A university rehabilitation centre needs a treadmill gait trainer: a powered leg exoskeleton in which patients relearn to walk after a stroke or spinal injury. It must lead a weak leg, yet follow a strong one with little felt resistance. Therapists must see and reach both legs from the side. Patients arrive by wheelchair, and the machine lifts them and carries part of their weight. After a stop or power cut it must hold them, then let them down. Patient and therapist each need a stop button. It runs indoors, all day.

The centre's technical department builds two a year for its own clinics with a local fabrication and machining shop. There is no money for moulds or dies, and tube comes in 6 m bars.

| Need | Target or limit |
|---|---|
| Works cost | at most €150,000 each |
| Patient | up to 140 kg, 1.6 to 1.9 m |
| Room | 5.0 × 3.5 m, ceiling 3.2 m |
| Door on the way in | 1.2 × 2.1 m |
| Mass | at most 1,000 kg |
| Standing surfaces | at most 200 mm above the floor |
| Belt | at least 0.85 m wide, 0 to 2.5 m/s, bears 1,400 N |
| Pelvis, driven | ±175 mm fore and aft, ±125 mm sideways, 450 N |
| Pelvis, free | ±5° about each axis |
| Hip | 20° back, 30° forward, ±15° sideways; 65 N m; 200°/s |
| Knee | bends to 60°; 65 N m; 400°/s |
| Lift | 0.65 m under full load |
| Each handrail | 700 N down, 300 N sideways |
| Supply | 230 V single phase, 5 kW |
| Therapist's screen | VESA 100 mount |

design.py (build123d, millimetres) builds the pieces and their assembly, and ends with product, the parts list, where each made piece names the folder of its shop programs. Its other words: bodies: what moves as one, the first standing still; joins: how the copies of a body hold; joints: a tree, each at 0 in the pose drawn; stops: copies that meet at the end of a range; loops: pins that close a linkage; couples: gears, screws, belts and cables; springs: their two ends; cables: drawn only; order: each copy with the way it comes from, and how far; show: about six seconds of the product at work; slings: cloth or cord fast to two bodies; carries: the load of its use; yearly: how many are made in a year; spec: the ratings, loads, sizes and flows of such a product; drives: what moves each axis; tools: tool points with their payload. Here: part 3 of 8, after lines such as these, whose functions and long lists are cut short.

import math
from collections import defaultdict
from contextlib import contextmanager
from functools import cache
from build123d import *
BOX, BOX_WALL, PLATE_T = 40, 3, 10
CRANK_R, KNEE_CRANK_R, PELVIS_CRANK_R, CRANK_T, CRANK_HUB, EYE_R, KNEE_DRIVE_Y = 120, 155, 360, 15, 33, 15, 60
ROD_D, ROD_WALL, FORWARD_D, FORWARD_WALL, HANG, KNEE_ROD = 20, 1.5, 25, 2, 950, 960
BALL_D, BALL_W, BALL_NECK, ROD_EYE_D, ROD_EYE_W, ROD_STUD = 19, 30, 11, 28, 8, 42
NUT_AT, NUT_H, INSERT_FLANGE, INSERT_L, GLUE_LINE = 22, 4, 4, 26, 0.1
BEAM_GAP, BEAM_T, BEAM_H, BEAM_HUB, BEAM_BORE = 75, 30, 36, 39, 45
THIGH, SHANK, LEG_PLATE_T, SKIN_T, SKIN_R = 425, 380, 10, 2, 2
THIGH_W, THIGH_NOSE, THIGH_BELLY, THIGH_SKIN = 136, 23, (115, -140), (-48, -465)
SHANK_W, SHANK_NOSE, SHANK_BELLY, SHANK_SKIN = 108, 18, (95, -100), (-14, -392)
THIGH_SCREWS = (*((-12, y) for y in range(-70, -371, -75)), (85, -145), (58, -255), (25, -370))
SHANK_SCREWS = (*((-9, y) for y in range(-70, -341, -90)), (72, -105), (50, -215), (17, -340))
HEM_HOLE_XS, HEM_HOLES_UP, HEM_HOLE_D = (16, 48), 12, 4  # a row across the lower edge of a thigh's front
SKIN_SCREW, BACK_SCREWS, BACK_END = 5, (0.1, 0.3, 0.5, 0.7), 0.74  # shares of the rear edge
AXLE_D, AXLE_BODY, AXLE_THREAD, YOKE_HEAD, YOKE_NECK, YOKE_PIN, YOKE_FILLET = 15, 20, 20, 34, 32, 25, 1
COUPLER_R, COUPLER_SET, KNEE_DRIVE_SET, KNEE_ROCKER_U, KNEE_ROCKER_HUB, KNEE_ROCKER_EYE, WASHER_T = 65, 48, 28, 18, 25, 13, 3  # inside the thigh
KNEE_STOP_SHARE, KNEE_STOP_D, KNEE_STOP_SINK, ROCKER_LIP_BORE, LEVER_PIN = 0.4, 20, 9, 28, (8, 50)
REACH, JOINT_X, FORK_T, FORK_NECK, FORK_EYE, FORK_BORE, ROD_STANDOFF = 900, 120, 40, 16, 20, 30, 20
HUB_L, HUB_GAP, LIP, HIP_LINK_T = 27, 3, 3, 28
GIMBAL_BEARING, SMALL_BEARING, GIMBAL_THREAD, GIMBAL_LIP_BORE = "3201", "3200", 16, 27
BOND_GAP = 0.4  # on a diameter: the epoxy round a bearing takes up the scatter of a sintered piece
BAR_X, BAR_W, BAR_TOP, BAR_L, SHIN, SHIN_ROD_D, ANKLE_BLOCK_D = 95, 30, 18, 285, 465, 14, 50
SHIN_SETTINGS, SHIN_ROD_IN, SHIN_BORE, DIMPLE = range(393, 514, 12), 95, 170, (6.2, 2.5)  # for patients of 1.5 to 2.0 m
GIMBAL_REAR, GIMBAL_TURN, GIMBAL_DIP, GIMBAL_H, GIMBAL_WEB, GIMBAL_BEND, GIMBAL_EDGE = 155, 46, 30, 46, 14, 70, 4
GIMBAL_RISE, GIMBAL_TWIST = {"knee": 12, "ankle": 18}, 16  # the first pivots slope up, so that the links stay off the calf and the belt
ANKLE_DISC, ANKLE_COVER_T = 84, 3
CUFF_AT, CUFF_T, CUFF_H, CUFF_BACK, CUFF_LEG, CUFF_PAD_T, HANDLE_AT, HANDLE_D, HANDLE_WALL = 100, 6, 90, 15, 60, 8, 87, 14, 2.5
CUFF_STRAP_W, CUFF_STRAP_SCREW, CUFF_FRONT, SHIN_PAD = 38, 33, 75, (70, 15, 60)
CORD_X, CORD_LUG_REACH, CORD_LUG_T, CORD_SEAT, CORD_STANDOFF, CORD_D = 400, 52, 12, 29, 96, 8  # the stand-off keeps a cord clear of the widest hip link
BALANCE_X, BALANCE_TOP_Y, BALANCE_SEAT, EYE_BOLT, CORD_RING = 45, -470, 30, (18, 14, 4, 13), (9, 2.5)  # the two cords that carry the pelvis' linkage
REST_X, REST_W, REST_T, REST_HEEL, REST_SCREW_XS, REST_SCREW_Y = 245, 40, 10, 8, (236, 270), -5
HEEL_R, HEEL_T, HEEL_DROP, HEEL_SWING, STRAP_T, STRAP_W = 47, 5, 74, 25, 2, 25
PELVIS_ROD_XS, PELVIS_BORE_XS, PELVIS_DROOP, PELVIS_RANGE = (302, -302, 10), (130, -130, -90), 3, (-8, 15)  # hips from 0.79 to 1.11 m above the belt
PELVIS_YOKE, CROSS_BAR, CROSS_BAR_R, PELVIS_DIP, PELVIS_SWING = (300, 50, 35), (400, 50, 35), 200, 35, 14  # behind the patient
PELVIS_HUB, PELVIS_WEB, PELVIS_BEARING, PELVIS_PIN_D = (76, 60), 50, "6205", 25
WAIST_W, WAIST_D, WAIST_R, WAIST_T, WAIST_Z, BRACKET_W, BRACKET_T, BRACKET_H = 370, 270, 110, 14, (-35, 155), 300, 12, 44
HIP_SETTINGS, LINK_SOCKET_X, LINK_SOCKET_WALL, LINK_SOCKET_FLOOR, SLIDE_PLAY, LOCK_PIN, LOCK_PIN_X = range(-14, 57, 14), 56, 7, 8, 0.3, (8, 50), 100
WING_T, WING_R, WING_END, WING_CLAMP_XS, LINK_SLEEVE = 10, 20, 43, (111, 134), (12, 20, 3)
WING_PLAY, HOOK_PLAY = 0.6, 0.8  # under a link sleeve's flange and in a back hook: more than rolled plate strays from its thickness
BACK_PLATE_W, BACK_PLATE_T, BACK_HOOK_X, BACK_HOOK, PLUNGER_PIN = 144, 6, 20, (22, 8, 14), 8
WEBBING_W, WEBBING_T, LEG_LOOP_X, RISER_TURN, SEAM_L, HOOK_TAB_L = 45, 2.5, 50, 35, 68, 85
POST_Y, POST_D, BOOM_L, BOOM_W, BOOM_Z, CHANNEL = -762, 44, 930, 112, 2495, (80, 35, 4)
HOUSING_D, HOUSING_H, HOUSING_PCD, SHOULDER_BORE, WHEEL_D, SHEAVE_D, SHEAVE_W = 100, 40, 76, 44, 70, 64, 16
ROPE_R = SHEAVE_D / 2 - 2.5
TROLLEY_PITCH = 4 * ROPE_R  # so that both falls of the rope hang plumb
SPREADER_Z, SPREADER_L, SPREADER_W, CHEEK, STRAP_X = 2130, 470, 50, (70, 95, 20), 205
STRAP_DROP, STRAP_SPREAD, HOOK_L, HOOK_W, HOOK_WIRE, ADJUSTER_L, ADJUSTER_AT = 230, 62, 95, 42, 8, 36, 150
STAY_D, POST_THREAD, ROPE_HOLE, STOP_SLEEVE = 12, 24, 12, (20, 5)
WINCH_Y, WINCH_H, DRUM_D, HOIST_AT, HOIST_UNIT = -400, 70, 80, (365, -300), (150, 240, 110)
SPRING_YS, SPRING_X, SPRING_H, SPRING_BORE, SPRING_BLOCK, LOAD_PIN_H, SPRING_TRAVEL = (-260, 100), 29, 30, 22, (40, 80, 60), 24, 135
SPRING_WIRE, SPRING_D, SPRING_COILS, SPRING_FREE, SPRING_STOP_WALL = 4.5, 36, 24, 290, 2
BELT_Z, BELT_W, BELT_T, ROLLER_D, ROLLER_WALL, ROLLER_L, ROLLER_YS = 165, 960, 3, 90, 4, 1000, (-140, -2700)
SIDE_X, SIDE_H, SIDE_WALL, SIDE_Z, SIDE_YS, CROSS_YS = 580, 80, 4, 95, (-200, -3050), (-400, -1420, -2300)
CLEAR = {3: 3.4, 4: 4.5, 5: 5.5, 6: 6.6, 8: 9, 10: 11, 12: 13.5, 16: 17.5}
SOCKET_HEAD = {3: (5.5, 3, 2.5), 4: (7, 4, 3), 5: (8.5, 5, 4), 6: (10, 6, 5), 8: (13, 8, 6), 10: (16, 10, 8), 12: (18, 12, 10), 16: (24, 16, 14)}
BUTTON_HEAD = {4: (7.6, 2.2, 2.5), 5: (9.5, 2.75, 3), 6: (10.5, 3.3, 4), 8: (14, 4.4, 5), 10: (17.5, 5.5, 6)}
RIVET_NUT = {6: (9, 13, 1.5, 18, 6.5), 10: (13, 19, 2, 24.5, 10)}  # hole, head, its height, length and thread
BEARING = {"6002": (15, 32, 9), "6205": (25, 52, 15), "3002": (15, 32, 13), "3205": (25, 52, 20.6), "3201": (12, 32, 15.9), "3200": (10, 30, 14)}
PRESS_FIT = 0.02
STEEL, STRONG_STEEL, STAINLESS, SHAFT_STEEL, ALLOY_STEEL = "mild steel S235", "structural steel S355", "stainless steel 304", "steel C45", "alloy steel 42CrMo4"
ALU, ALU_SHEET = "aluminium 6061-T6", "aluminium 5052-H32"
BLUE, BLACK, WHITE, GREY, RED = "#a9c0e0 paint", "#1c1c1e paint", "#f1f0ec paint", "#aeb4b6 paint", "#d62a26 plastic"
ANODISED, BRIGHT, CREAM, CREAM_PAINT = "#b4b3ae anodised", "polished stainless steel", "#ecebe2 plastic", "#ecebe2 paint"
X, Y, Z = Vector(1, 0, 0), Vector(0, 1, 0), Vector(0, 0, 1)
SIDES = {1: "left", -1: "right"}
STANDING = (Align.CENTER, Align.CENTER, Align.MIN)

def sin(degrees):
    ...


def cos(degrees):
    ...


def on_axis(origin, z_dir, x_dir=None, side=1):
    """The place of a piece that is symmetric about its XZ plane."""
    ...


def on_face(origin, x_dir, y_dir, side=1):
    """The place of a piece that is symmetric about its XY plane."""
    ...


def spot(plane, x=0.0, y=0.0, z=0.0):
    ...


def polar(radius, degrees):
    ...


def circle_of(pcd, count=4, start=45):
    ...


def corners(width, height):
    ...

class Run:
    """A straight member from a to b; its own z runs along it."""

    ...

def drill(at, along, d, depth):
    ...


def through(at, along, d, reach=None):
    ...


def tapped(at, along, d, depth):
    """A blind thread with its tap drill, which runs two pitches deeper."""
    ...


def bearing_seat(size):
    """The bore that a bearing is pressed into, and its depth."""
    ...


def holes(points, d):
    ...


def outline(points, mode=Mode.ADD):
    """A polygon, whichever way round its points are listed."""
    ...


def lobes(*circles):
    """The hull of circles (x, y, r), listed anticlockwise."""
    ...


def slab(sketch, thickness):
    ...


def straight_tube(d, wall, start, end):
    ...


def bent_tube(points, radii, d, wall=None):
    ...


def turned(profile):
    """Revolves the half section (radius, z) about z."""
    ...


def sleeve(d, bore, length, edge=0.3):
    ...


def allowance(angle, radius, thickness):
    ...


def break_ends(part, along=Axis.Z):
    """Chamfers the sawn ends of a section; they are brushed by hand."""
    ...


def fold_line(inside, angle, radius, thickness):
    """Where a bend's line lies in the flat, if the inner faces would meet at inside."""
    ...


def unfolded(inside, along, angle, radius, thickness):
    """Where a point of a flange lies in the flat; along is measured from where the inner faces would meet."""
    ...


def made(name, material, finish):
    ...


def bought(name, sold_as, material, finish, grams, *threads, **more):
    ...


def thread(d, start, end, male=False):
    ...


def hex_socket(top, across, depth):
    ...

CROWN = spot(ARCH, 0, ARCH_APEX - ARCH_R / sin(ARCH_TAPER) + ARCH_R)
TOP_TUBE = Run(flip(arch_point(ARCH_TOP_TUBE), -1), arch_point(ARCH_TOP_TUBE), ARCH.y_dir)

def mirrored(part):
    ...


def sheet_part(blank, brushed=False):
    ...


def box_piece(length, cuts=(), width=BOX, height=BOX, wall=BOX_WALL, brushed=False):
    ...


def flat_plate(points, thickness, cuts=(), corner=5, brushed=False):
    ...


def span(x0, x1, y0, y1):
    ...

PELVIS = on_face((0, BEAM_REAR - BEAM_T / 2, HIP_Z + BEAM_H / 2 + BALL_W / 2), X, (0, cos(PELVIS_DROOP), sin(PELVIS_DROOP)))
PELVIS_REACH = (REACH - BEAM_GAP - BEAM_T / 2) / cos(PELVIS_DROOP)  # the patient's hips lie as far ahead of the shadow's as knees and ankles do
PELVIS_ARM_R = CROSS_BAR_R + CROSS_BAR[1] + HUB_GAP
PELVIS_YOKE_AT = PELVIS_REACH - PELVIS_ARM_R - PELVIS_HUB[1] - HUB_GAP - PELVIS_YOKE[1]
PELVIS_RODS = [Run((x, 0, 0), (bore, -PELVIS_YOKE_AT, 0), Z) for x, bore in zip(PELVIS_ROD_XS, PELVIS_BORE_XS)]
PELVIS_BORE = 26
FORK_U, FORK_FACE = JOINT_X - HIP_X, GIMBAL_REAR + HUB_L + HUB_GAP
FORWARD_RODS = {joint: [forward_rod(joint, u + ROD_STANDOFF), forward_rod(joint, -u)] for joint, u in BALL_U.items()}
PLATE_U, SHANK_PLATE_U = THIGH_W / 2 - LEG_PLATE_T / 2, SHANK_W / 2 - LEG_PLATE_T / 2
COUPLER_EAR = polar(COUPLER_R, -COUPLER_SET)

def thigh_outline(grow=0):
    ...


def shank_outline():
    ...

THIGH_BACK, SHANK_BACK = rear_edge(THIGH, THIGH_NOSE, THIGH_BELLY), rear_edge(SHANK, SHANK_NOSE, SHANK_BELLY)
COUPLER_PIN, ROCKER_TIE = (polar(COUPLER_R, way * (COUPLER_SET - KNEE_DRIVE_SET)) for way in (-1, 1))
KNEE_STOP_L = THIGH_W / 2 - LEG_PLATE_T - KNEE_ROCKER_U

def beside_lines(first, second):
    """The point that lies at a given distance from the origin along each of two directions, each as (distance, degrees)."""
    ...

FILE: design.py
def skin_blank(side_shape, width, nose, front, cuts, notch=0, hem_holes=()):
    """A channel that wraps a segment's front and both sides. In the flat x runs across it and y along it."""
    inside = nose + SKIN_R  # from the pivots to the inner face of the front
    line, axis = fold_line(width / 2, 90, SKIN_R, SKIN_T), unfolded(width / 2, inside, 90, SKIN_R, SKIN_T)
    with BuildSketch() as blank:
        with Locations((axis, 0)):
            add(side_shape)
        outline(span(0, axis, front[1], front[0]))
        with Locations((0, front[0])):
            Rectangle(2 * (axis - nose + 4), 100, align=(Align.CENTER, Align.MIN), mode=Mode.SUBTRACT)
        for points, d in cuts:
            holes([(axis + x, y) for x, y in points], d)
        if hem_holes:
            holes([(x, front[1] + HEM_HOLES_UP) for x in hem_holes], HEM_HOLE_D)
        if notch:  # it slides up past the axle
            with Locations((axis, 30)):
                SlotCenterToCenter(60, notch, rotation=90, mode=Mode.SUBTRACT)
        mirror(about=Plane.YZ)
    return blank.sketch, SKIN_T, [((line, front[0]), (line, front[1]), 90, SKIN_R), ((-line, front[1]), (-line, front[0]), 90, SKIN_R)]


def thigh_skin_blank():
    return skin_blank(thigh_outline(), THIGH_W, THIGH_NOSE, THIGH_SKIN, [([(0, 0), (0, -THIGH)], 26), (THIGH_SCREWS, CLEAR[SKIN_SCREW])], hem_holes=HEM_HOLE_XS)


def shank_skin_blank():
    return skin_blank(shank_outline(), SHANK_W, SHANK_NOSE, SHANK_SKIN, [([COUPLER_EAR, (0, -SHANK)], CLEAR[8]), (SHANK_SCREWS, CLEAR[SKIN_SCREW])], 22)


@made("Thigh skin", ALU_SHEET, ANODISED)
def make_thigh_skin():
    return sheet_part(thigh_skin_blank())


@made("Shank skin", ALU_SHEET, ANODISED)
def make_shank_skin():
    return sheet_part(shank_skin_blank())


def back_sheet(length, width, plate_u, slot):
    with BuildPart() as sheet:
        with BuildSketch() as shape:
            outline(span(0, BACK_END * length, -width / 2, width / 2))
            if slot:  # for the coupler
                with Locations((BACK_END * length, 0)):
                    SlotOverall(2 * slot, 34, mode=Mode.SUBTRACT)
            holes([(share * length, way * plate_u) for share in BACK_SCREWS for way in (1, -1)], CLEAR[SKIN_SCREW])
        slab(shape, SKIN_T)
    return sheet.part


@made("Thigh back", ALU_SHEET, ANODISED)
def make_thigh_back():
    return back_sheet(THIGH_BACK[1], THIGH_W + 2 * SKIN_T, PLATE_U, 120)


@made("Shank back", ALU_SHEET, ANODISED)
def make_shank_back():
    return back_sheet(SHANK_BACK[1], SHANK_W + 2 * SKIN_T, SHANK_PLATE_U, 0)


@made("Knee stop", SHAFT_STEEL, "blackened steel")
def make_knee_stop():  # against overextension
    with BuildPart() as post:
        sleeve(KNEE_STOP_D, 8.4, KNEE_STOP_L, 0.5)
        drill((0, 0, KNEE_STOP_L), -Z, SOCKET_HEAD[8][0] + 0.5, KNEE_STOP_SINK)
    return post.part


def rocker_plate(arm, pin_d):
    """Its bearing goes in from the top, down to a lip; the two lips of the fork hold it on the hip axle both ways."""
    with BuildPart() as plate:
        with BuildSketch() as shape:
            add(lobes((0, 0, KNEE_ROCKER_HUB), *((x, y, KNEE_ROCKER_EYE) for x, y in (COUPLER_PIN, *arm, ROCKER_TIE))))
            holes([(0, 0)], ROCKER_LIP_BORE)
            holes([COUPLER_PIN, ROCKER_TIE], pin_d)
            if arm:
                holes(arm, 8.2)
        slab(shape, CRANK_T)
        drill((0, 0, CRANK_T / 2), -Z, *bearing_seat("3002"))
    return plate.part


@made("Knee rocker", ALU, ANODISED)
def make_knee_rocker():
    return rocker_plate([(CRANK_R, 0)], 8)


@made("Rocker cheek", ALU, ANODISED)
def make_rocker_cheek():
    return rocker_plate([], 8.2)


# ---------------------------------------------------------------- forks, gimbals and shank bars

def fork_bores(joint):
    """Where each rod enters its fork, and the way it goes in."""
    for run in FORWARD_RODS[joint]:
        way = run.way.rotate(Axis.X, 90 - GIMBAL_RISE[joint])
        yield way * ((FORK_FACE + FORK_T) / way.Z) - Z * FORK_FACE, way


def fork_outline(joint):
    (outer, _), (inner, _) = fork_bores(joint)
    low, high = outer.Y + FORK_EYE, outer.Y * (1 - FORK_BORE / (FORK_FACE + FORK_T)) - FORK_EYE + 4
    right, left = outer.X + FORK_EYE - 2, inner.X - FORK_EYE + 2
    with BuildSketch() as shape:
        outline([(-FORK_NECK, -FORK_NECK), (FORK_NECK, -FORK_NECK), (FORK_NECK, 12), (right, high + 8), (right, low), (left, low), (left, high)])
        fillet(shape.vertices(), 8)
    return shape.face()


def fork(joint):
    """Its origin is the face of the gimbal's first pivot, and z runs back along this. The rods enter below, on lines through the patient's joint."""
    with BuildPart() as block:
        extrude(fork_outline(joint), amount=FORK_T, dir=Z)
        for mouth, way in fork_bores(joint):
            drill(mouth - way * 10, way, FORWARD_D + 2 * GLUE_LINE, FORK_BORE + 11)  # 1 mm deeper than the tube goes, for spare glue
        tapped((0, 0, 0), Z, 12, GIMBAL_THREAD)
        if joint == "knee":
            tapped((FORK_NECK, 0, CORD_SEAT), -X, 8, 16)
    return block.part


@made("Left knee fork", ALU, ANODISED)
def make_left_knee_fork():
    return fork("knee")


@made("Right knee fork", ALU, ANODISED)
def make_right_knee_fork():
    return mirrored(make_left_knee_fork())


@made("Left ankle fork", ALU, ANODISED)
def make_left_ankle_fork():
    return fork("ankle")


@made("Right ankle fork", ALU, ANODISED)
def make_right_ankle_fork():
    return mirrored(make_left_ankle_fork())


# The three pivots of a gimbal point at the patient's joint: from behind, askew, and from the side.
# Its arcs of 53 and 51 deg span 90 with the foot straight, and lie in one plane only at 14 deg of toe-in; the foot turns 10 deg in and 18 out.
SKEW = Vector(sin(GIMBAL_TURN) * cos(GIMBAL_DIP), cos(GIMBAL_TURN) * cos(GIMBAL_DIP), -sin(GIMBAL_DIP))
LINK_R = BAR_X + BAR_W / 2 + HUB_GAP
ARM_R = LINK_R + HUB_L + HUB_GAP
ARM_ARC, LINK_ARC = Y.get_angle(SKEW), X.get_angle(SKEW)


def hub(axis, start, d, length=HUB_L):
    with BuildPart() as boss:
        with Locations(Plane(axis * start, z_dir=axis)):
            Cylinder(d / 2, length, align=STANDING)
        fillet(boss.edges().filter_by(GeomType.CIRCLE), 4)
    add(boss.part)


def bridge(first, start, second, end, height, length=HUB_L):
    """A curved web from one hub to the next, in the plane of their axes."""
    angle, plane = first.get_angle(second), on_face((0, 0, 0), first, second)
    rim = lambda out: [polar(start + out, 0), polar((start + end) / 2 + out, angle / 2), polar(end + out, angle)]
    with BuildPart() as web:
        with BuildSketch(plane):
            with BuildLine():
                ThreePointArc(*rim(2.5))
                ThreePointArc(*rim(length - 1))
                for k in (0, 2):
                    Line(rim(2.5)[k], rim(length - 1)[k])
            make_face()
        extrude(amount=height / 2, both=True)
        fillet(web.edges().filter_by(GeomType.CIRCLE), 5)
    add(web.part)


def pivot_seat(face, outward, depth):
    """A small bearing's seat in a sintered piece, behind a lip and with a groove for its cap; face looks at the part that the pivot's screw goes into."""
    seat = BEARING[SMALL_BEARING][1] + BOND_GAP
    drill(face - outward * 2, outward, seat - 5, LIP + 2)
    drill(face + outward * LIP, outward, seat, depth)
    drill(face + outward * (depth - 2), -outward, seat + 1.4, 3.5)
    drill(face + outward * depth, outward, seat + 5, 10)


def gimbal_outline(first, second, arc, end=0):
    """A link in the plane of its two pivots. Its hubs begin first and second from the joint, along x and arc further round, and reach end beyond their axes."""
    half, step = GIMBAL_H / 2, HUB_L - GIMBAL_WEB
    at_first, at_second = (lambda along, across: (first + along, across)), (lambda along, across: tuple(Vector(second + along, -across).rotate(Axis.Z, arc))[:2])
    corner = lambda along: beside_lines((first + along, 0), (second + along, arc))
    rounded = [(at_first(HUB_L, -end), 0), (corner(HUB_L), GIMBAL_BEND), (at_second(HUB_L, -end), 0), (at_second(0, -end), 0), (at_second(0, half), 5), (at_second(step, half), 7),
               (corner(step), GIMBAL_BEND - GIMBAL_WEB), (at_first(step, half), 7), (at_first(0, half), 5), (at_first(0, -end), 0)]
    with BuildSketch() as shape:
        outline([point for point, _ in rounded])
        for point, radius in rounded:
            if radius:
                fillet(shape.vertices().sort_by_distance(point)[0], radius)
    return shape.face()


def gimbal_hubs(first, second, arc):
    """The middle of each hub, and the way its round end looks."""
    return (X * (first + HUB_L / 2), -Y), (X.rotate(Axis.Z, arc) * (second + HUB_L / 2), Y.rotate(Axis.Z, arc))


def gimbal_body(first, second, arc):
    """Flat above and below, and round about each pivot at its ends."""
    axes = X, X.rotate(Axis.Z, arc)
    with BuildPart() as link:
        extrude(gimbal_outline(first, second, arc), amount=GIMBAL_H / 2, both=True)
        fillet([edge for edge in link.edges().filter_by(Plane.XY) if all(abs(edge.center().cross(axis).Z) > 1 for axis in axes)], GIMBAL_EDGE)
        for axis, start, turn in zip(axes, (first, second), (1, -1)):
            with BuildSketch(on_face(axis * (start + HUB_L / 2), axis, Z)) as section:
                RectangleRounded(HUB_L, GIMBAL_H, GIMBAL_EDGE)
                split(bisect_by=Plane.XZ, keep=Keep.BOTTOM)
            revolve(section.sketch, Axis((0, 0, 0), axis * turn), 180)
    return link.part


def gimbal_seat(face, inward):
    """A bearing is pressed in from face, down to a lip."""
    drill(face, inward, bearing_seat(GIMBAL_BEARING)[0], HUB_L - LIP)
    drill(face, inward, GIMBAL_LIP_BORE, HUB_L)


ARM_PLAN, LINK_PLAN = (GIMBAL_REAR, ARM_R, ARM_ARC), (LINK_R, LINK_R, LINK_ARC)


@made("Gimbal arm", ALU, CREAM_PAINT)
def make_gimbal_arm():  # its first pivot lies along x; turned over, it serves the other side
    skew = X.rotate(Axis.Z, ARM_ARC)
    with BuildPart() as arm:
        add(gimbal_body(*ARM_PLAN))
        gimbal_seat(X * GIMBAL_REAR, X)
        gimbal_seat(skew * (ARM_R + HUB_L), -skew)
    return arm.part


@made("Gimbal link", ALU, CREAM_PAINT)
def make_gimbal_link():  # its side pivot lies along x
    skew = X.rotate(Axis.Z, LINK_ARC)
    with BuildPart() as link:
        add(gimbal_body(*LINK_PLAN))
        gimbal_seat(X * (LINK_R + HUB_L), -X)
        tapped(skew * (LINK_R + HUB_L), -skew, 12, GIMBAL_THREAD)
    return link.part

@made("Ankle cover", "PA12", CREAM)
def make_ankle_cover():
    """It lies on the hub of an ankle's link, whose web leaves along x."""
    gap = GIMBAL_H + 2 * BOND_GAP
    with BuildPart() as cover:
        with Locations((0, 0, -HUB_L)):
            Cylinder(ANKLE_DISC / 2, HUB_L + ANKLE_COVER_T, align=STANDING)
        fillet(cover.edges().filter_by(GeomType.CIRCLE), 4)
        with BuildSketch():
            SlotCenterPoint((ANKLE_DISC / 2, 0), (0, 0), gap)
        extrude(amount=-HUB_L, mode=Mode.SUBTRACT)
    return cover.part


@bought("Gimbal screw", "low head socket screw DIN 7984 M12 x 35, class 8.8", "steel", "zinc steel", 36, thread(12, (0, 0, -11), (0, 0, -35), True))
def make_gimbal_screw():
    with BuildPart() as screw:
        turned([(0, -35), (5.2, -35), (6, -34.2), (6, 0), (9, 0), (9, 6.3), (8.3, 7), (0, 7)])
        hex_socket(7, 8, 5)
    return screw.part


def pivot_spacer(size):
    bore = BEARING[size][0]
    with BuildPart() as spacer:
        sleeve(bore + 6, bore + 0.2, LIP + HUB_GAP)
    return spacer.part


@made("Gimbal spacer", SHAFT_STEEL, "blackened steel")
def make_gimbal_spacer():
    return pivot_spacer(GIMBAL_BEARING)


@made("Pivot spacer", SHAFT_STEEL, "blackened steel")
def make_pivot_spacer():
    return pivot_spacer(SMALL_BEARING)


@bought("Gimbal cap", "ribbed hole plug 32, white", "LDPE", CREAM, 2)
def make_gimbal_cap():  # its ribs are drawn as one squeezed ring
    r = bearing_seat(GIMBAL_BEARING)[0] / 2
    with BuildPart() as cap:
        turned([(0, 1), (r + 1, 1), (r + 2, 0), (r, 0), (r, -6), (r - 0.6, -7), (r - 1.4, -7), (r - 1.4, 0), (0, 0)])
    return cap.part


@bought("Pivot cap", "snap-in hole plug 30, white", "pa66", CREAM, 2)
def make_pivot_cap():  # its fingers are drawn as one ring
    r = (BEARING[SMALL_BEARING][1] + BOND_GAP) / 2
    with BuildPart() as cap:
        turned([(0, 1), (r + 1, 1), (r + 2, 0), (r - 0.1, 0), (r - 0.1, -2), (r + 0.5, -2), (r - 0.5, -5.5), (r - 1.4, -5.5), (r - 1.4, 0), (0, 0)])
    return cap.part


CUFF_SCREWS = (-HANDLE_AT - 18, -HANDLE_AT + 18)
SHIN_CLAMP = 15 - BAR_L


@made("Shank bar", ALU, ANODISED)
def make_shank_bar():
    """Its origin is the knee pivot; x points to the rear and y up the bar."""
    with BuildPart() as bar:
        with Locations((0, BAR_TOP, 0)):
            Box(BAR_W, BAR_TOP + BAR_L, BAR_W, align=(Align.CENTER, Align.MAX, Align.CENTER))
        through((0, 0, 0), Z, 12)
        drill((0, -BAR_L, 0), Y, SHIN_ROD_D + 0.2, SHIN_BORE)
        drill((0, SHIN_CLAMP, 0), X, 6, BAR_W)
        drill((-BAR_W / 2, -HANDLE_AT, 0), X, HANDLE_D + 0.1, 22)
        for y in CUFF_SCREWS:
            through((0, y, 0), Z, 8)
    return bar.part


SHIN_ROD_SEAT = 9  # from the ankle's axis to the rod's lower end
SHIN_ROD_L = SHIN - BAR_L + SHIN_ROD_IN - SHIN_ROD_SEAT


@made("Shin rod", STAINLESS, BRIGHT)
def make_shin_rod():
    """The clamp lever's stud enters one of its dimples, so that the rod can neither slide nor turn."""
    with BuildPart() as rod:
        Cylinder(SHIN_ROD_D / 2, SHIN_ROD_L, align=STANDING)
        for shin in SHIN_SETTINGS:
            drill((SHIN_ROD_D / 2, 0, shin + SHIN_CLAMP - SHIN_ROD_SEAT), -X, *DIMPLE)
    return rod.part


def round_bar(d, length):
    with BuildPart() as bar:
        Cylinder(d / 2, length, align=STANDING)
    return bar.part


@made("Ankle block", ALU, ANODISED)
def make_ankle_block():
    with BuildPart() as block:
        sleeve(ANKLE_BLOCK_D, 10, BAR_W, 1)  # tapped for the heel's pivot, and from the other side for the gimbal's
        tapped((0, 0, BAR_W), -Z, 12, GIMBAL_THREAD)
        drill((SHIN_ROD_SEAT, 0, BAR_W / 2), X, SHIN_ROD_D + 0.1, ANKLE_BLOCK_D)
    return block.part


# The handle lies square to the shank bar: x runs away from it, y toward the leg.
HANDLE_PATH = [(-5, 0, 0), (70, 0, 0), (125, 62, 0), (185, 70, 0)], [30, 30]


@made("Leg handle", STAINLESS, BRIGHT)
def make_leg_handle():
    with BuildPart() as handle:
        bent_tube(*HANDLE_PATH, HANDLE_D, HANDLE_WALL)
    return handle.part


def band(radius, width, arc, leg, thickness=STRAP_T, cuts=()):
    """A blank that is laid round an arc, with a straight leg before and after it. Its holes are the same in both legs: across, and on from the arc."""
    half = allowance(arc, radius, thickness) / 2
    with BuildSketch() as blank:
        outline(span(-width / 2, width / 2, -half - leg, half + leg))
        for points, d in cuts:
            holes([(x, way * (half + y)) for x, y in points for way in (1, -1)], d)
    return blank.sketch, thickness, [((-width / 2, 0), (width / 2, 0), arc, radius)]


# The cuff is open to the front, and takes a calf of up to 132 mm between its pads. It fits either leg, and a driver reaches its screws through the spare holes.
CUFF_R = BAR_X - BAR_W / 2 - CUFF_T
CUFF_HOLES = [(y + CUFF_AT, CUFF_BACK) for y in CUFF_SCREWS]


def cuff_shell_blank():
    return band(CUFF_R, CUFF_H, 180, CUFF_LEG, CUFF_T, [(CUFF_HOLES, CLEAR[8]), ([(0, CUFF_BACK + CUFF_STRAP_SCREW)], 5)])


def cuff_pad_blank():
    return band(CUFF_R - CUFF_PAD_T, CUFF_H, 180, CUFF_LEG, CUFF_PAD_T, [(CUFF_HOLES, BUTTON_HEAD[8][0] + 1)])


@made("Cuff shell", ALU_SHEET, ANODISED)
def make_cuff_shell():
    return sheet_part(cuff_shell_blank())


@made("Cuff pad", "foam", "#c9cacc plastic")
def make_cuff_pad():
    return sheet_part(cuff_pad_blank())


SHIN_STRAP, INSTEP_STRAP = "shin strap 38 wide with pad, ratchet buckle and two eyelets for M5", "instep strap 25 wide with ratchet buckle and two eyelets for M4"


def ratchet_buckle(width):
    """It lies on z = 0, and its strap runs along x."""
    with BuildPart() as buckle:
        with BuildSketch(Plane.XZ):
            outline([(-20, 0), (20, 0), (20, 5), (4, 7), (18, 11), (17, 13), (-16, 9), (-20, 5)])
        extrude(amount=width / 2, both=True)
    return buckle.part


@bought("Cuff strap", SHIN_STRAP, "fabric", "#1d1d1f plastic", 25)
def make_cuff_strap():
    """Its origin is on the shin's axis, and y points to the rear."""
    half = CUFF_R + CUFF_T
    with BuildPart() as strap:
        with BuildSketch() as loop:
            for grow, mode in ((STRAP_T, Mode.ADD), (0, Mode.SUBTRACT)):
                RectangleRounded(2 * (half + grow), 2 * (CUFF_FRONT + grow), CUFF_FRONT + CUFF_BACK - CUFF_LEG + grow, mode=mode)
            outline(span(-2 * half, 2 * half, 12 - CUFF_STRAP_SCREW, 2 * CUFF_FRONT), Mode.SUBTRACT)
        slab(loop, CUFF_STRAP_W)
        through((0, -CUFF_STRAP_SCREW, 0), X, CLEAR[5], 2 * half)
    return strap.part


@bought("Shin pad", SHIN_STRAP, "foam", "#c9cacc plastic", 8)
def make_shin_pad():
    with BuildPart() as pad:
        with Locations((0, -CUFF_FRONT, 0)):
            Box(*SHIN_PAD, align=(Align.CENTER, Align.MIN, Align.CENTER))
        fillet(pad.edges().filter_by(Axis.Y), 10)
    return pad.part


@bought("Cuff buckle", SHIN_STRAP, "acetal", "#2c2d31 plastic", 15)
def make_cuff_buckle():
    return ratchet_buckle(CUFF_STRAP_W)


FOOT_STRAP_LEG, FOOT_STRAP_LEAN, FOOT_STRAP_SCREW, FOOT_STRAP_EYE = 38, 52, (-30, -50), 10


@bought("Foot strap", INSTEP_STRAP, "fabric", "#d8d0bb plastic", 15)
def make_foot_strap():
    return sheet_part(band(HEEL_R + HEEL_T, STRAP_W, 180, FOOT_STRAP_LEG, cuts=[([(0, FOOT_STRAP_LEG - FOOT_STRAP_EYE)], CLEAR[4])]))


@bought("Foot buckle", INSTEP_STRAP, "acetal", CREAM, 10)
def make_foot_buckle():
    return ratchet_buckle(STRAP_W)


HEEL_HUB_L = BAR_X - BAR_W / 2 - HUB_GAP - HEEL_R


@made("Left heel cradle", "PA12", CREAM)
def make_left_heel_cradle():
    """Its origin is the ankle; x points outward and y to the rear."""
    outer, face = HEEL_R + HEEL_T, BAR_X - BAR_W / 2 - HUB_GAP
    with BuildPart() as cradle:
        with BuildSketch(Plane.XY.offset(-HEEL_DROP)):  # band round the heel
            for radius, mode in ((outer, Mode.ADD), (HEEL_R, Mode.SUBTRACT)):
                with Locations((0, 15)):
                    Circle(radius, mode=mode)
                outline(span(-radius, radius, -50, 15), mode)
        extrude(amount=42)
        with BuildSketch(Plane.XY.offset(-HEEL_DROP)):  # bridge under the sole
            outline(span(-outer, outer, -50, -10))
        extrude(amount=HEEL_T)
        with BuildSketch(Plane.YZ.offset(HEEL_R)):  # cheek up to the pivot
            outline([(-8, -HEEL_DROP), (15, -HEEL_DROP), (21, 0), (-21, 0)])
        extrude(amount=2 * HEEL_T)
        with BuildSketch(Plane.YZ.offset(face)):
            Circle(23)
        extrude(amount=-HEEL_HUB_L)
        pivot_seat(X * face, -X, HEEL_HUB_L)
        through((0, *FOOT_STRAP_SCREW), X, 5, outer + 1)  # heat-set inserts M4
    return cradle.part


@made("Right heel cradle", "PA12", CREAM)
def make_right_heel_cradle():
    return mirrored(make_left_heel_cradle())


# ---------------------------------------------------------------- pelvis and harness

# The three pivots of the pelvis' gimbal point at the middle between the hips: from behind, from behind and below, and from both sides.
WAIST = Plane(spot(PELVIS, 0, -PELVIS_REACH))
PELVIS_SKEW = Vector(0, cos(PELVIS_DIP), -sin(PELVIS_DIP))
HIP_LINK_X, CROSS_BAR_MIDDLE = WAIST_W / 2 + WING_T + HUB_GAP, CROSS_BAR_R + CROSS_BAR[1] / 2
CROSS_BAR_BORE = (25, 150)  # to lighten it
PELVIS_PIN_L = PELVIS_HUB[1] + HUB_GAP + CROSS_BAR[1] - 1  # a little shorter than what its screws clamp
BRACKET_BACK = WAIST_D / 2 + BACK_PLATE_T


@made("Pelvis yoke", ALU, ANODISED)
def make_pelvis_yoke():
    width, depth, height = PELVIS_YOKE
    with BuildPart() as yoke:
        Box(width, depth, height, align=(Align.CENTER, Align.MAX, Align.CENTER))
        for run in PELVIS_RODS:
            drill(run.b + Y * PELVIS_YOKE_AT - run.way * 10, run.way, ROD_D + 2 * GLUE_LINE, PELVIS_BORE + 10)
        drill((0, 0, 0), -Y, PELVIS_PIN_D - PRESS_FIT, depth)
        for side in SIDES:
            tapped((side * BALANCE_X, -BALANCE_SEAT, height / 2), -Z, 8, 16)
    return yoke.part


# The linkage's outer rods come down on the front edges of two rests at the end of their range.
REST_SLOPE = PELVIS_DROOP + PELVIS_RANGE[1]
REST_REACH = ((BEAM_H + BALL_W / 2) * cos(REST_SLOPE) - ROD_D / 2) / sin(REST_SLOPE)


@made("Pelvis rest", ALU, ANODISED)
def make_pelvis_rest():
    inner, outer = REST_X - REST_W / 2, REST_SCREW_XS[1] + 17
    return flat_plate([(inner, -REST_REACH), (REST_X + REST_W / 2, -REST_REACH), (outer, REST_HEEL), (inner, REST_HEEL)], REST_T, [([(x, REST_SCREW_Y) for x in REST_SCREW_XS], CLEAR[8])], 4)


@made("Pelvis pin", ALLOY_STEEL, "blackened steel")
def make_pelvis_pin():
    with BuildPart() as pin:
        sleeve(PELVIS_PIN_D, 0, PELVIS_PIN_L, 1)
        tapped((0, 0, 0), Z, 8, AXLE_THREAD)
        tapped((0, 0, PELVIS_PIN_L), -Z, 8, AXLE_THREAD)
    return pin.part


@made("Pelvis arm", "PA12", CREAM)
def make_pelvis_arm():
    (d, length), (_, outside, width) = PELVIS_HUB, BEARING[PELVIS_BEARING]
    with BuildPart() as arm:
        bridge(Y, PELVIS_ARM_R, PELVIS_SKEW, PELVIS_ARM_R, PELVIS_WEB, length)
        for axis in (Y, PELVIS_SKEW):
            hub(axis, PELVIS_ARM_R, d, length)
            drill(axis * PELVIS_ARM_R, axis, SHOULDER_BORE, length)
            drill(axis * PELVIS_ARM_R, axis, outside + BOND_GAP, width)
            drill(axis * (PELVIS_ARM_R + length), -axis, outside + BOND_GAP, width)
    return arm.part


@made("Pelvis cross bar", ALU, ANODISED)
def make_pelvis_cross_bar():
    width, depth, height = CROSS_BAR
    with BuildPart() as bar:
        Box(width, depth, height, align=(Align.CENTER, Align.MIN, Align.CENTER))
        drill((0, 0, 0), Y, PELVIS_PIN_D - PRESS_FIT, depth)
        for side in SIDES:
            drill((side * width / 2, depth / 2, 0), X * -side, *CROSS_BAR_BORE)
            for setting in HIP_SETTINGS:
                through((side * (LOCK_PIN_X + setting), depth / 2, 0), Z, LOCK_PIN[0] + 0.1)
    return bar.part


@made("Hip link", "PA12", CREAM)
def make_hip_link():
    """Its origin is the hip pivot; x runs back to the cross bar and z outward. Its socket slides on the bar, and a pin locks it at the patient's width."""
    _, depth, height = CROSS_BAR
    with BuildPart() as link:
        with BuildSketch():
            add(lobes((0, 0, 42), (CROSS_BAR_R, 0, 68)))
        extrude(amount=HIP_LINK_T)
        fillet(link.edges().group_by(Axis.Z)[-1], 10)
        pivot_seat(Vector(), Z, HIP_LINK_T)
        with BuildSketch():
            with Locations((CROSS_BAR_MIDDLE, 0)):
                RectangleRounded(depth + 2 * LINK_SOCKET_WALL + 2, LOCK_PIN[1] - 0.4, 6)
        extrude(amount=LINK_SOCKET_X - HIP_LINK_X)
        with BuildSketch(Plane.XY.offset(HIP_LINK_T - LINK_SOCKET_FLOOR)):
            with Locations((CROSS_BAR_MIDDLE, 0)):
                Rectangle(depth + 2 * SLIDE_PLAY, height + 2 * SLIDE_PLAY)
        extrude(amount=-HIP_LINK_X, mode=Mode.SUBTRACT)
        through((CROSS_BAR_MIDDLE, 0, LOCK_PIN_X - HIP_LINK_X), Y, LOCK_PIN[0] + 0.2, LOCK_PIN[1])
    return link.part


@bought("Lock pin", "ball lock pin 8 x 50, round handle, stainless, 28 kN double shear", "stainless steel", "steel", 35)
def make_lock_pin():  # its two balls, which sink into it while the button is pressed, are drawn as one ring
    r, grip = LOCK_PIN[0] / 2 - 0.03, LOCK_PIN[1]
    with BuildPart() as pin:
        turned([(0, -grip - 8), (r - 1, -grip - 8), (r, -grip - 7), (r, -grip - 3), (r + 0.6, -grip - 1.5), (r + 0.6, -grip - 0.6), (r, -grip), (r, 0), (6, 0), (6, 2.5), (10, 2.5), (11, 4), (11, 16), (10, 17.5), (4, 17.5), (4, 21.5), (0, 21.5)])
    return pin.part


@made("Pelvis bracket", ALU, ANODISED)
def make_pelvis_bracket():
    clamps = [(side * x, 0) for x in WING_CLAMP_XS for side in SIDES]
    return flat_plate(span(-BRACKET_W / 2, BRACKET_W / 2, -BRACKET_H / 2, BRACKET_H / 2), BRACKET_T, [([(0, 0)], 12), (clamps, 8)])


def bracket_wing_blank():
    """It is clamped behind the bracket by its slot, and lies on the patient's hip."""
    line, pivot, half = fold_line(WAIST_W / 2, 90, WING_R, WING_T), unfolded(WAIST_W / 2, BRACKET_BACK + BRACKET_T, 90, WING_R, WING_T), BRACKET_H / 2
    first, last = WING_CLAMP_XS[0] - HIP_SETTINGS[-1], WING_CLAMP_XS[1] - HIP_SETTINGS[0]
    with BuildSketch() as blank:
        outline(span(WING_END, pivot + 25, -half, half))
        fillet(blank.vertices().group_by(Axis.X)[0], 5)
        with Locations((pivot + 25, 0)):
            Circle(half)
        SlotCenterPoint(((first + last) / 2, 0), (last, 0), LINK_SLEEVE[0] + 0.4, mode=Mode.SUBTRACT)
        holes([(pivot, 0)], 10)
    return blank.sketch, WING_T, [((line, half), (line, -half), 90, WING_R)]


@made("Bracket wing", ALU_SHEET, ANODISED)
def make_bracket_wing():
    return sheet_part(bracket_wing_blank())


@made("Link sleeve", ALU, ANODISED)
def make_link_sleeve():
    """It guides a wing by its slot; its shank is longer than the wing is thick, so that the wing slides under the tight screw."""
    (d, flange, t), end = LINK_SLEEVE, -WING_T - WING_PLAY
    with BuildPart() as bush:
        turned([(4.2, end), (d / 2 - 0.3, end), (d / 2, end + 0.3), (d / 2, 0), (flange / 2, 0), (flange / 2, t), (4.2, t)])
    return bush.part


# The harness is put on in the chair. The hooks of its back plate drop over the bracket, and a plunger locks them; one pull on this frees the patient.
BACK_PLATE_TOP, BELT_SCREWS, BELT_SINK = BRACKET_H / 2 + BACK_HOOK[1], corners(124, 40), 9


@made("Back plate", ALU, ANODISED)
def make_back_plate():
    return flat_plate(span(-BACK_PLATE_W / 2, BACK_PLATE_W / 2, WAIST_Z[0], BACK_PLATE_TOP), BACK_PLATE_T, [([(0, 0)], PLUNGER_PIN + 0.2), (BELT_SCREWS, 6)], 6)


@made("Back hook", ALU, ANODISED)
def make_back_hook():
    (reach, _, width), gap, half = BACK_HOOK, BRACKET_T + HOOK_PLAY, BRACKET_H / 2
    with BuildPart() as hook:
        with BuildSketch() as shape:
            outline([(0, half), (gap, half), (gap, 8 - half), (gap + 4, -half), (reach, -half), (reach, BACK_PLATE_TOP), (0, BACK_PLATE_TOP)])
            fillet(shape.vertices().group_by(Axis.X)[-1], 4)
        slab(shape, width)
    return hook.part


PLUNGER = "index plunger M12, pin 8, spring-loaded, with rest position"


@bought("Plunger", PLUNGER, "steel", "blackened steel", 25, thread(12, (0, 0, 0), (0, 0, 0.5 - BRACKET_T), True))
def make_plunger():
    with BuildPart() as body:
        straight_tube(12, (12 - PLUNGER_PIN) / 2, 0.5 - BRACKET_T, 20)
        with BuildSketch():
            RegularPolygon(8.5, 6, major_radius=False)
            Circle(PLUNGER_PIN / 2, mode=Mode.SUBTRACT)
        extrude(amount=8)
    return body.part


@bought("Plunger knob", PLUNGER, "steel", RED, 20)
def make_plunger_knob():
    r, tip = PLUNGER_PIN / 2, -BRACKET_T - BACK_PLATE_T
    with BuildPart() as knob:
        turned([(0, tip), (r - 0.8, tip), (r, tip + 0.8), (r, 20), (8, 20), (8, 30), (15, 34), (15, 39), (12, 42), (0, 42)])
    return knob.part


HARNESS = "gait training harness, size M, with leg loops, four risers, snap hooks and two spreader straps, 200 kg"
SPREADER = Plane((0, WAIST.origin.Y, SPREADER_Z))
HOOK_TOP = -STRAP_DROP + 14  # the hook's upper bar, below the spreader's middle
HOOK_FOOT = HOOK_TOP - HOOK_L + HOOK_WIRE


def waist_ring(grow, wall, z0, z1):
    with BuildSketch(Plane.XY.offset(z0)) as ring:
        RectangleRounded(WAIST_W + 2 * grow, WAIST_D + 2 * grow, WAIST_R + grow)
        RectangleRounded(WAIST_W + 2 * (grow - wall), WAIST_D + 2 * (grow - wall), WAIST_R + grow - wall, mode=Mode.SUBTRACT)
    extrude(ring.sketch, amount=z1 - z0)


def ribbon(points, across, width=WEBBING_W):
    """Flat webbing through points, as wide as across points."""
    across = Vector(across) * (width / 2)
    for a, b in zip(points, points[1:]):
        a, b = Vector(a), Vector(b)
        out = across.cross(b - a).normalized() * WEBBING_T
        lap = (b - a).normalized() * 1.5
        extrude(Face(Wire.make_polygon([p - out / 2 for p in (a - lap - across, a - lap + across, b + lap + across, b + lap - across)])), amount=WEBBING_T, dir=out.normalized())


@bought("Harness belt", HARNESS, "fabric", "#1b1b1d plastic", 1100)
def make_harness_belt():
    with BuildPart() as belt:
        waist_ring(0, WAIST_T, *WAIST_Z)
        for x, z in BELT_SCREWS:  # eyelets, sunk in the padding
            through((x, WAIST_D / 2, z), Y, CLEAR[6])
            drill((x, WAIST_D / 2 - WAIST_T, z), Y, 19, BELT_SINK)
    return belt.part


BANDS = (32, 100)


@bought("Harness webbing", HARNESS, "fabric", RED, 450)
def make_harness_webbing():
    front, rear, low = -WAIST_D / 2 - WEBBING_T / 2, WAIST_D / 2 - WAIST_T - WEBBING_T / 2, WAIST_Z[0]
    with BuildPart() as webbing:
        for z in BANDS:
            waist_ring(WEBBING_T, WEBBING_T, z, z + WEBBING_W)
        for side in SIDES:
            x = side * LEG_LOOP_X
            ribbon([(x, front, BANDS[1] + 5), (x, front, low - 3), (side * 26, front + 45, low - 125), (side * 26, 20, low - 140), (x, rear - 1, low - 5)], X)
            ribbon([(x, front, low + 2), (side * 165, front - 22, low - 215)], X, WEBBING_W - 2)  # loose tail
        add(make_harness_belt(), mode=Mode.SUBTRACT)
    return webbing.part


@bought("Harness buckle", HARNESS, "acetal", "#2c2d31 plastic", 25)
def make_harness_buckle():
    with BuildPart() as buckle:
        with BuildSketch():
            RectangleRounded(50, 56, 8)
            with Locations((0, 30), (0, -30)):
                SlotOverall(26, 14, mode=Mode.SUBTRACT)
        extrude(amount=10)
    return buckle.part


def belt_corner(side):
    """The outer face of the webbing where a front riser meets it, at the top of the belt; z looks outward."""
    out = Vector(side * sin(RISER_TURN), -cos(RISER_TURN), 0)
    return on_axis(Vector(side * (WAIST_W / 2 - WAIST_R), WAIST_R - WAIST_D / 2, WAIST_Z[1]) + out * (WAIST_R + WEBBING_T), out, Z.cross(out))


@bought("Belt tab", HARNESS, "fabric", RED, 10)
def make_belt_tab():
    with BuildPart() as tab:
        Box(WEBBING_W, SEAM_L, WEBBING_T, align=(Align.CENTER, Align.MAX, Align.MIN))
    return tab.part


def riser(side):
    """Sewn onto a tab of the belt and a hook's tab, for the front; the rear pair is turned round."""
    corner = belt_corner(side)
    foot = Plane(spot(corner, 0, 4, 1.5 * WEBBING_T), x_dir=corner.x_dir)
    head = Plane((side * STRAP_X, -STRAP_SPREAD - WEBBING_T, SPREADER_Z + HOOK_FOOT - WAIST.origin.Z - HOOK_TAB_L - 4))
    with BuildPart() as strap:
        with BuildSketch(foot, head):
            Rectangle(WEBBING_W, WEBBING_T)
        loft()
        for plane, length in ((foot, -SEAM_L), (head, SEAM_L)):
            with BuildSketch(plane):
                Rectangle(WEBBING_W, WEBBING_T)
            extrude(amount=length)
    return strap.part


@bought("Hook tab", HARNESS, "fabric", RED, 15)
def make_hook_tab():
    with BuildPart() as tab:
        ribbon([(0, 0, -HOOK_TAB_L), (0, 0, 16)], X)
        through((0, 0, 0.5), Y, HOOK_WIRE + 1.5, 5)
    return tab.part


@bought("Left riser", HARNESS, "fabric", RED, 60)
def make_left_riser():
    return riser(1)


@bought("Right riser", HARNESS, "fabric", RED, 60)
def make_right_riser():
    return riser(-1)


@bought("Spreader strap", HARNESS, "fabric", RED, 45)
def make_spreader_strap():
    half = SPREADER_W / 2
    inner = [(STRAP_SPREAD - WEBBING_T / 2, -STRAP_DROP), (STRAP_SPREAD - WEBBING_T / 2, 60 - STRAP_DROP), (half, half)]
    outer = [(y + WEBBING_T, z + WEBBING_T * (z > 0)) for y, z in inner]
    with BuildPart() as strap:
        with BuildSketch(Plane.YZ):
            outline(inner + [(-y, z) for y, z in reversed(inner)] + [(-y, z) for y, z in outer] + outer[::-1])
        extrude(amount=STRAP_W / 2, both=True)
        through((0, 0, HOOK_TOP - 0.5), Y, HOOK_WIRE + 1.5, 2 * STRAP_SPREAD)
        through((0, 0, half), Z, RIVET_NUT[6][1] + 0.5, 5)  # eyelet
    return strap.part


@bought("Strap adjuster", HARNESS, "stainless steel", "chrome", 20)
def make_strap_adjuster():
    """The strap runs through it along z."""
    with BuildPart() as slide:
        with BuildSketch(Plane.XZ) as frame:
            RectangleRounded(STRAP_W + 8, ADJUSTER_L, 5)
            with GridLocations(0, ADJUSTER_L / 2 - 2, 1, 2):
                Rectangle(STRAP_W, ADJUSTER_L / 2 - 6, mode=Mode.SUBTRACT)
        slab(frame, WEBBING_T + 4)
        Box(STRAP_W, WEBBING_T + 0.2, ADJUSTER_L, mode=Mode.SUBTRACT)
    return slide.part


@bought("Strap strut", HARNESS, "aluminium", "aluminium", 50)
def make_strap_strut():
    return round_bar(14, 2 * STRAP_SPREAD - WEBBING_T)


@bought("Harness hook", HARNESS, "stainless steel", "chrome", 75)
def make_harness_hook():
    """It hangs from the middle of its upper bar."""
    r, drop = (HOOK_W - HOOK_WIRE) / 2, HOOK_L - HOOK_WIRE
    with BuildPart() as hook:
        with BuildLine(Plane.YZ) as loop:
            CenterArc((0, -r), r, 0, 180)
            Line((-r, -r), (-r, r - drop))
            CenterArc((0, r - drop), r, 180, 180)
            Line((r, r - drop), (r, -r - 0.5))
        with BuildSketch(Plane((0, r, -r))):
            Circle(HOOK_WIRE / 2)
        sweep(path=loop.line)
    return hook.part


# ---------------------------------------------------------------- boom, trolley and spreader

HOUSING_Z = TOP_TUBE.a.Z + PLATE_T / 2
POST_FOOT, POST_TOP = HOUSING_Z + HOUSING_H, CROWN.Z - PLATE_T / 2 - 2
BOOM_ROOT, BOOM_TIP = POST_Y - 30, POST_Y - BOOM_L
WHEEL_Z = BOOM_Z - CHANNEL[0] / 2 + CHANNEL[2] + WHEEL_D / 2
BOOM_TOP = BOOM_Z + CHANNEL[0] / 2
END_STOP_Y, BRACKET_L, SENSOR_Y, SENSOR_SCREWS = BOOM_TIP + 20, 95, POST_Y - 340, ((-13, -20), (13, 20))
STAY_X = 6 + BALL_W / 2
BOOM_STAY = Run((STAY_X, POST_Y - POST_D / 2 - 24, POST_TOP - 90), (STAY_X, BOOM_TIP + 40, BOOM_TOP + 6 + 24), X)


@made("Pivot housing", STAINLESS, "steel")
def make_pivot_housing():
    seat, width = bearing_seat("6205")
    with BuildPart() as housing:
        turned([(SHOULDER_BORE / 2, 0), (HOUSING_D / 2 - 1, 0), (HOUSING_D / 2, 1), (HOUSING_D / 2, HOUSING_H - 2), (HOUSING_D / 2 - 2, HOUSING_H),
                (seat / 2, HOUSING_H), (seat / 2, HOUSING_H - width), (SHOULDER_BORE / 2, HOUSING_H - width)])
        for x, y in circle_of(HOUSING_PCD, 3, -90):
            tapped((x, y, 0), Z, 8, 14)
    return housing.part


@made("Boom post", STRONG_STEEL, BLUE)
def make_boom_post():
    length, pin, r = POST_TOP - POST_FOOT, BEARING["6205"][0] / 2, POST_D / 2
    with BuildPart() as post:
        turned([(0, -18), (pin - 1, -18), (pin, -17), (pin, 0), (16, 0), (16, 3), (r, 3), (r, length - 1), (r - 1, length), (0, length)])
        tapped((0, 0, length), -Z, 12, POST_THREAD)
        through((0, 0, WHEEL_Z + ROPE_R - POST_FOOT), Y, ROPE_HOLE)
    return post.part


@bought("Rope fairlead", "flared rope bush for a 12 mm hole, bore 7, polished", "stainless steel", "chrome", 30)
def make_rope_fairlead():
    r = ROPE_HOLE / 2 - GLUE_LINE / 2
    with BuildPart() as bush:
        with BuildSketch(Plane.XZ):
            with BuildLine():
                Polyline((3.5, 0), (3.5, 4 - POST_D), (r - 1, -POST_D), (r, -POST_D), (r, 0), (10, 0), (10, 10), (8.5, 10))
                TangentArc((3.5, 0), (8.5, 10), tangent=(0, 1))
            make_face()
        revolve(axis=Axis.Z)
    return bush.part


@bought("Pivot bush", "flanged plain bush 16 x 20 x 12, bronze", "bronze", "bronze", 14)
def make_pivot_bush():
    with BuildPart() as bush:
        turned([(8.03, -PLATE_T), (10, -PLATE_T), (10, 0), (14, 0), (14, 2), (8.03, 2)])
    return bush.part


@bought("Pivot screw", "shoulder screw 16 x 15, M12", "steel", "blackened steel", 70, thread(12, (0, 0, 0), (0, 0, -18), True))
def make_pivot_screw():
    with BuildPart() as screw:
        turned([(0, -18), (6, -18), (6, 0), (8, 0), (8, 15), (12, 15), (12, 26), (0, 26)])
        hex_socket(26, 8, 6)
    return screw.part


@made("Boom channel", STEEL, BLUE)
def make_boom_channel():
    height, flange, wall = CHANNEL
    with BuildPart() as channel:
        with BuildSketch():
            Rectangle(height, flange, align=(Align.CENTER, Align.MIN))
            with Locations((0, wall)):
                Rectangle(height - 2 * wall, flange, align=(Align.CENTER, Align.MIN), mode=Mode.SUBTRACT)
        extrude(amount=BOOM_ROOT - BOOM_TIP)
        break_ends(channel.part)
        drill((0, 0, BOOM_ROOT - END_STOP_Y), Y, CLEAR[8], wall)
    return channel.part


@made("Stop sleeve", STEEL, "zinc steel")
def make_stop_sleeve():  # ends the trolley's travel, and carries the rope's eye
    with BuildPart() as tube:
        straight_tube(*STOP_SLEEVE, CHANNEL[2] - BOOM_W / 2, BOOM_W / 2 - CHANNEL[2])
    return tube.part


@made("Boom bracket", STEEL, BLUE)
def make_boom_bracket():
    half = BOOM_W / 2 - 8
    return flat_plate([(-half, -BRACKET_L), (half, -BRACKET_L), (half, -10), (22, 36), (-22, 36), (-half, -10)], 6, [([(0, 0)], POST_D + 0.3)])


@made("Boom bridge", STEEL, BLUE)
def make_boom_bridge():
    return flat_plate(span(8 - BOOM_W / 2, BOOM_W / 2 - 8, -32, 32), 6, [(SENSOR_SCREWS, CLEAR[5])])


@bought("Boom sensor", "swing and tilt sensor 24 V, 0 to 10 V", "aluminium", "#27566b paint", 380, *(thread(5, (x, y, 0), (x, y, 10)) for x, y in SENSOR_SCREWS))
def make_boom_sensor():
    with BuildPart() as sensor:
        Box(56, 90, 66, align=STANDING)
        fillet(sensor.edges().filter_by(Axis.X), 8)
        with Locations(Plane((0, 44, 22), z_dir=Y), Plane((0, -64, 44), z_dir=Y)):
            Cylinder(14, 21, align=STANDING)
        for x, y in SENSOR_SCREWS:
            drill((x, y, 0), Z, 5, 11)
    return sensor.part


@made("Stay lug", STEEL, BLUE)
def make_stay_lug():
    return flat_plate([(-20, 0), (20, 0), (12, 37), (-12, 37)], 12, [([(0, 24)], 8)], 2)


@made("Boom stay", STAINLESS, BRIGHT)
def make_boom_stay():
    length = BOOM_STAY.length - 2 * (NUT_AT + NUT_H)
    with BuildPart() as stay:
        Cylinder(STAY_D / 2, length, align=STANDING)
        tapped((0, 0, 0), Z, 8, 20)
        tapped((0, 0, length), -Z, 8, 20)
    return stay.part


TROLLEY_CHEEK_X, TROLLEY_T, TROLLEY_TAIL, WHEEL_W, GUIDE_DROP = SHEAVE_W / 2 + 4, 6, 22, 25, 62


@made("Trolley cheek", STAINLESS, "steel")
def make_trolley_cheek():
    with BuildPart() as cheek:
        with BuildSketch() as shape:
            SlotCenterToCenter(TROLLEY_PITCH, 40)
            outline(span(-TROLLEY_TAIL, TROLLEY_TAIL, -GUIDE_DROP - 14, 0))
            holes([(-TROLLEY_PITCH / 2, 0), (TROLLEY_PITCH / 2, 0)], 10.2)
            holes([(0, -GUIDE_DROP)], CLEAR[5])
        slab(shape, TROLLEY_T)
    return cheek.part


def sheave():
    half, r = SHEAVE_W / 2, SHEAVE_D / 2
    with BuildPart() as wheel:
        turned([(5.1, -half), (r, -half), (r, -3), (r - 5, -3), (r - 5, 3), (r, 3), (r, half), (5.1, half)])
    return wheel.part


@bought("Sheave", "rope sheave 64 x 16 with ball bearing, bore 10, for 5 mm rope", "stainless steel", "steel", 210)
def make_sheave():
    with BuildPart() as wheel:
        add(sheave())
        straight_tube(16, 2.9, -SHEAVE_W / 2 - 1, SHEAVE_W / 2 + 1)  # inner ring
    return wheel.part


@bought("Trolley wheel", "track roller 70 x 16 with ball bearing, bore 10", "pa6", "grey plastic", 110)
def make_trolley_wheel():
    with BuildPart() as wheel:
        turned([(5.1, 0), (9, 0), (9, 9), (WHEEL_D / 2 - 2, 9), (WHEEL_D / 2, 11), (WHEEL_D / 2, WHEEL_W - 2), (WHEEL_D / 2 - 2, WHEEL_W), (5.1, WHEEL_W)])
    return wheel.part


@made("Rope guide", "PA12", "#1fa392 plastic")
def make_rope_guide():
    with BuildPart() as guide:
        Box(SHEAVE_W + 2, 96, 30)
        fillet(guide.edges().filter_by(Axis.X), 6)
        through((0, 0, 0), X, CLEAR[5])
        for y in (-1, 1):
            through((0, y * ROPE_R, 0), Z, 10)
    return guide.part


@made("Spreader bar", ALU, WHITE)
def make_spreader_bar():
    return box_piece(SPREADER_L, [((0, 0, SPREADER_L / 2 + side * STRAP_X), X, RIVET_NUT[6][0], SPREADER_W) for side in SIDES], SPREADER_W, SPREADER_W)


SPREADER_SHEAVE_Z = 68  # above the top of the bar


@made("Spreader cheek", ALU, WHITE)
def make_spreader_cheek():
    base, height, thickness = CHEEK
    with BuildPart() as cheek:
        with BuildSketch() as shape:
            outline([(0, 0), (base, 0), (16, height - 40), (16, height - 14), (6, height), (0, height)])
        slab(shape, thickness)
        drill((0, SPREADER_SHEAVE_Z, 0), X, 10.5, 20)
    return cheek.part


def square_plug(width):
    with BuildPart() as plug:
        for inset, height in ((0, 4), (BOX_WALL, -12)):
            with BuildSketch():
                RectangleRounded(width - 2 * inset, width - 2 * inset, 2 * BOX_WALL - inset)
            extrude(amount=height)
    return plug.part


@bought("Spreader plug", "ribbed tube plug 50 x 50, white", "LDPE", CREAM, 14)
def make_spreader_plug():
    return square_plug(SPREADER_W)


@bought("Plug 40", "ribbed tube plug 40 x 40 x 3", "LDPE", "black plastic", 9)
def make_plug_40():
    return square_plug(BOX)


WINCH = "rope winch with servo motor 48 V 750 W, planetary gearbox 20:1, absolute encoder, two limit switches and spring brake, 1100 N at 600 mm/s"


@bought("Winch", WINCH, "aluminium", "#3b3d42 paint", 9000, *(thread(8, (x, y, 0), (x, y, 12)) for x, y in corners(120, 80)))
def make_winch():
    with BuildPart() as winch:
        Box(160, 110, 14, align=STANDING)
        with Locations((-60, 0, 0), (65, 0, 0)):
            Box(30, 60, WINCH_H + 30, align=STANDING)
        with Locations(Plane((80, 0, WINCH_H), z_dir=X)):
            Cylinder(46, 135, align=STANDING)
        drill((-60, 0, WINCH_H), X, 20.1, 125)
        for x, y in corners(120, 80):
            drill((x, y, 0), Z, 8, 13)
    return winch.part

@bought("Winch drum", WINCH, "steel", "zinc steel", 1500)
def make_winch_drum():
    r = DRUM_D / 2 - 2.5
    with BuildPart() as drum:
        turned([(0, -60), (10, -60), (10, -44), (50, -44), (50, -40), (r, -40), (r, 45), (50, 45), (50, 49), (10, 49), (10, 65), (0, 65)])
    return drum.part


# The rope turns round a sheave on two springs. They let the patient rise and fall, the sheave's pin weighs the unloading, and the winch keeps this as it is set.
SPRING_FITTED, SPRING_ROD_D = SPRING_YS[1] - SPRING_YS[0] - SPRING_BLOCK[1], SPRING_BORE - 0.2
LOAD_PIN_GRIP = 2 * SPRING_X + SPRING_BLOCK[0]


@made("Spring plate", STEEL, BLACK)
def make_spring_plate():
    return flat_plate(span(-60, 60, 0, SPRING_H + 25), PLATE_T, [([(side * SPRING_X, SPRING_H) for side in SIDES], CLEAR[8]), ([(0, SPRING_H)], 20)], 2)


@made("Spring rod", STAINLESS, BRIGHT)
def make_spring_rod():
    length = SPRING_YS[1] - SPRING_YS[0]
    with BuildPart() as rod:
        Cylinder(SPRING_ROD_D / 2, length, align=STANDING)
        tapped((0, 0, 0), Z, 8, 20)
        tapped((0, 0, length), -Z, 8, 20)
    return rod.part


@made("Spring stop", STAINLESS, BRIGHT)
def make_spring_stop():  # it guides its spring, and ends the carriage's travel before the spring is solid
    with BuildPart() as stop:
        straight_tube(SPRING_BORE + 2 * SPRING_STOP_WALL, SPRING_STOP_WALL, 0, SPRING_FITTED - SPRING_TRAVEL)
    return stop.part


@made("Spring block", "acetal (POM)", "black plastic")
def make_spring_block():
    width, length, height = SPRING_BLOCK
    with BuildPart() as block:
        with Locations((0, 0, -width / 2)):
            Box(width, length, height, align=STANDING)
        through((0, 0, 0), Y, SPRING_BORE)
        through((0, 0, LOAD_PIN_H), X, 10.2)
    return block.part


@made("Unloading spring", "spring steel", "zinc steel")
def make_unloading_spring():
    with BuildPart() as spring:
        straight_tube(SPRING_D, SPRING_WIRE, 0, SPRING_FITTED)
    return spring.part


@bought("Load pin", "load pin 10 x 112, 3 kN, 350 ohm bridge, end M10", "stainless steel", "steel", 120, thread(10, (0, 0, 4 - LOAD_PIN_GRIP), (0, 0, -LOAD_PIN_GRIP - 14), True))
def make_load_pin():
    end = -LOAD_PIN_GRIP - 14
    with BuildPart() as pin:
        turned([(0, end), (4.2, end), (5, end + 0.8), (5, 0), (11, 0), (11, 16), (4, 18), (4, 24), (0, 24)])
    return pin.part


# ---------------------------------------------------------------- treadmill

ROLLER_Z = BELT_Z - BELT_T - ROLLER_D / 2
SIDE_TOP, SIDE_FOOT = SIDE_Z + SIDE_H / 2, SIDE_Z - SIDE_H / 2
SIDE_IN, SIDE_OUT = SIDE_X - BOX / 2, SIDE_X + BOX / 2
BED_Z = SIDE_FOOT + 2 * SIDE_WALL
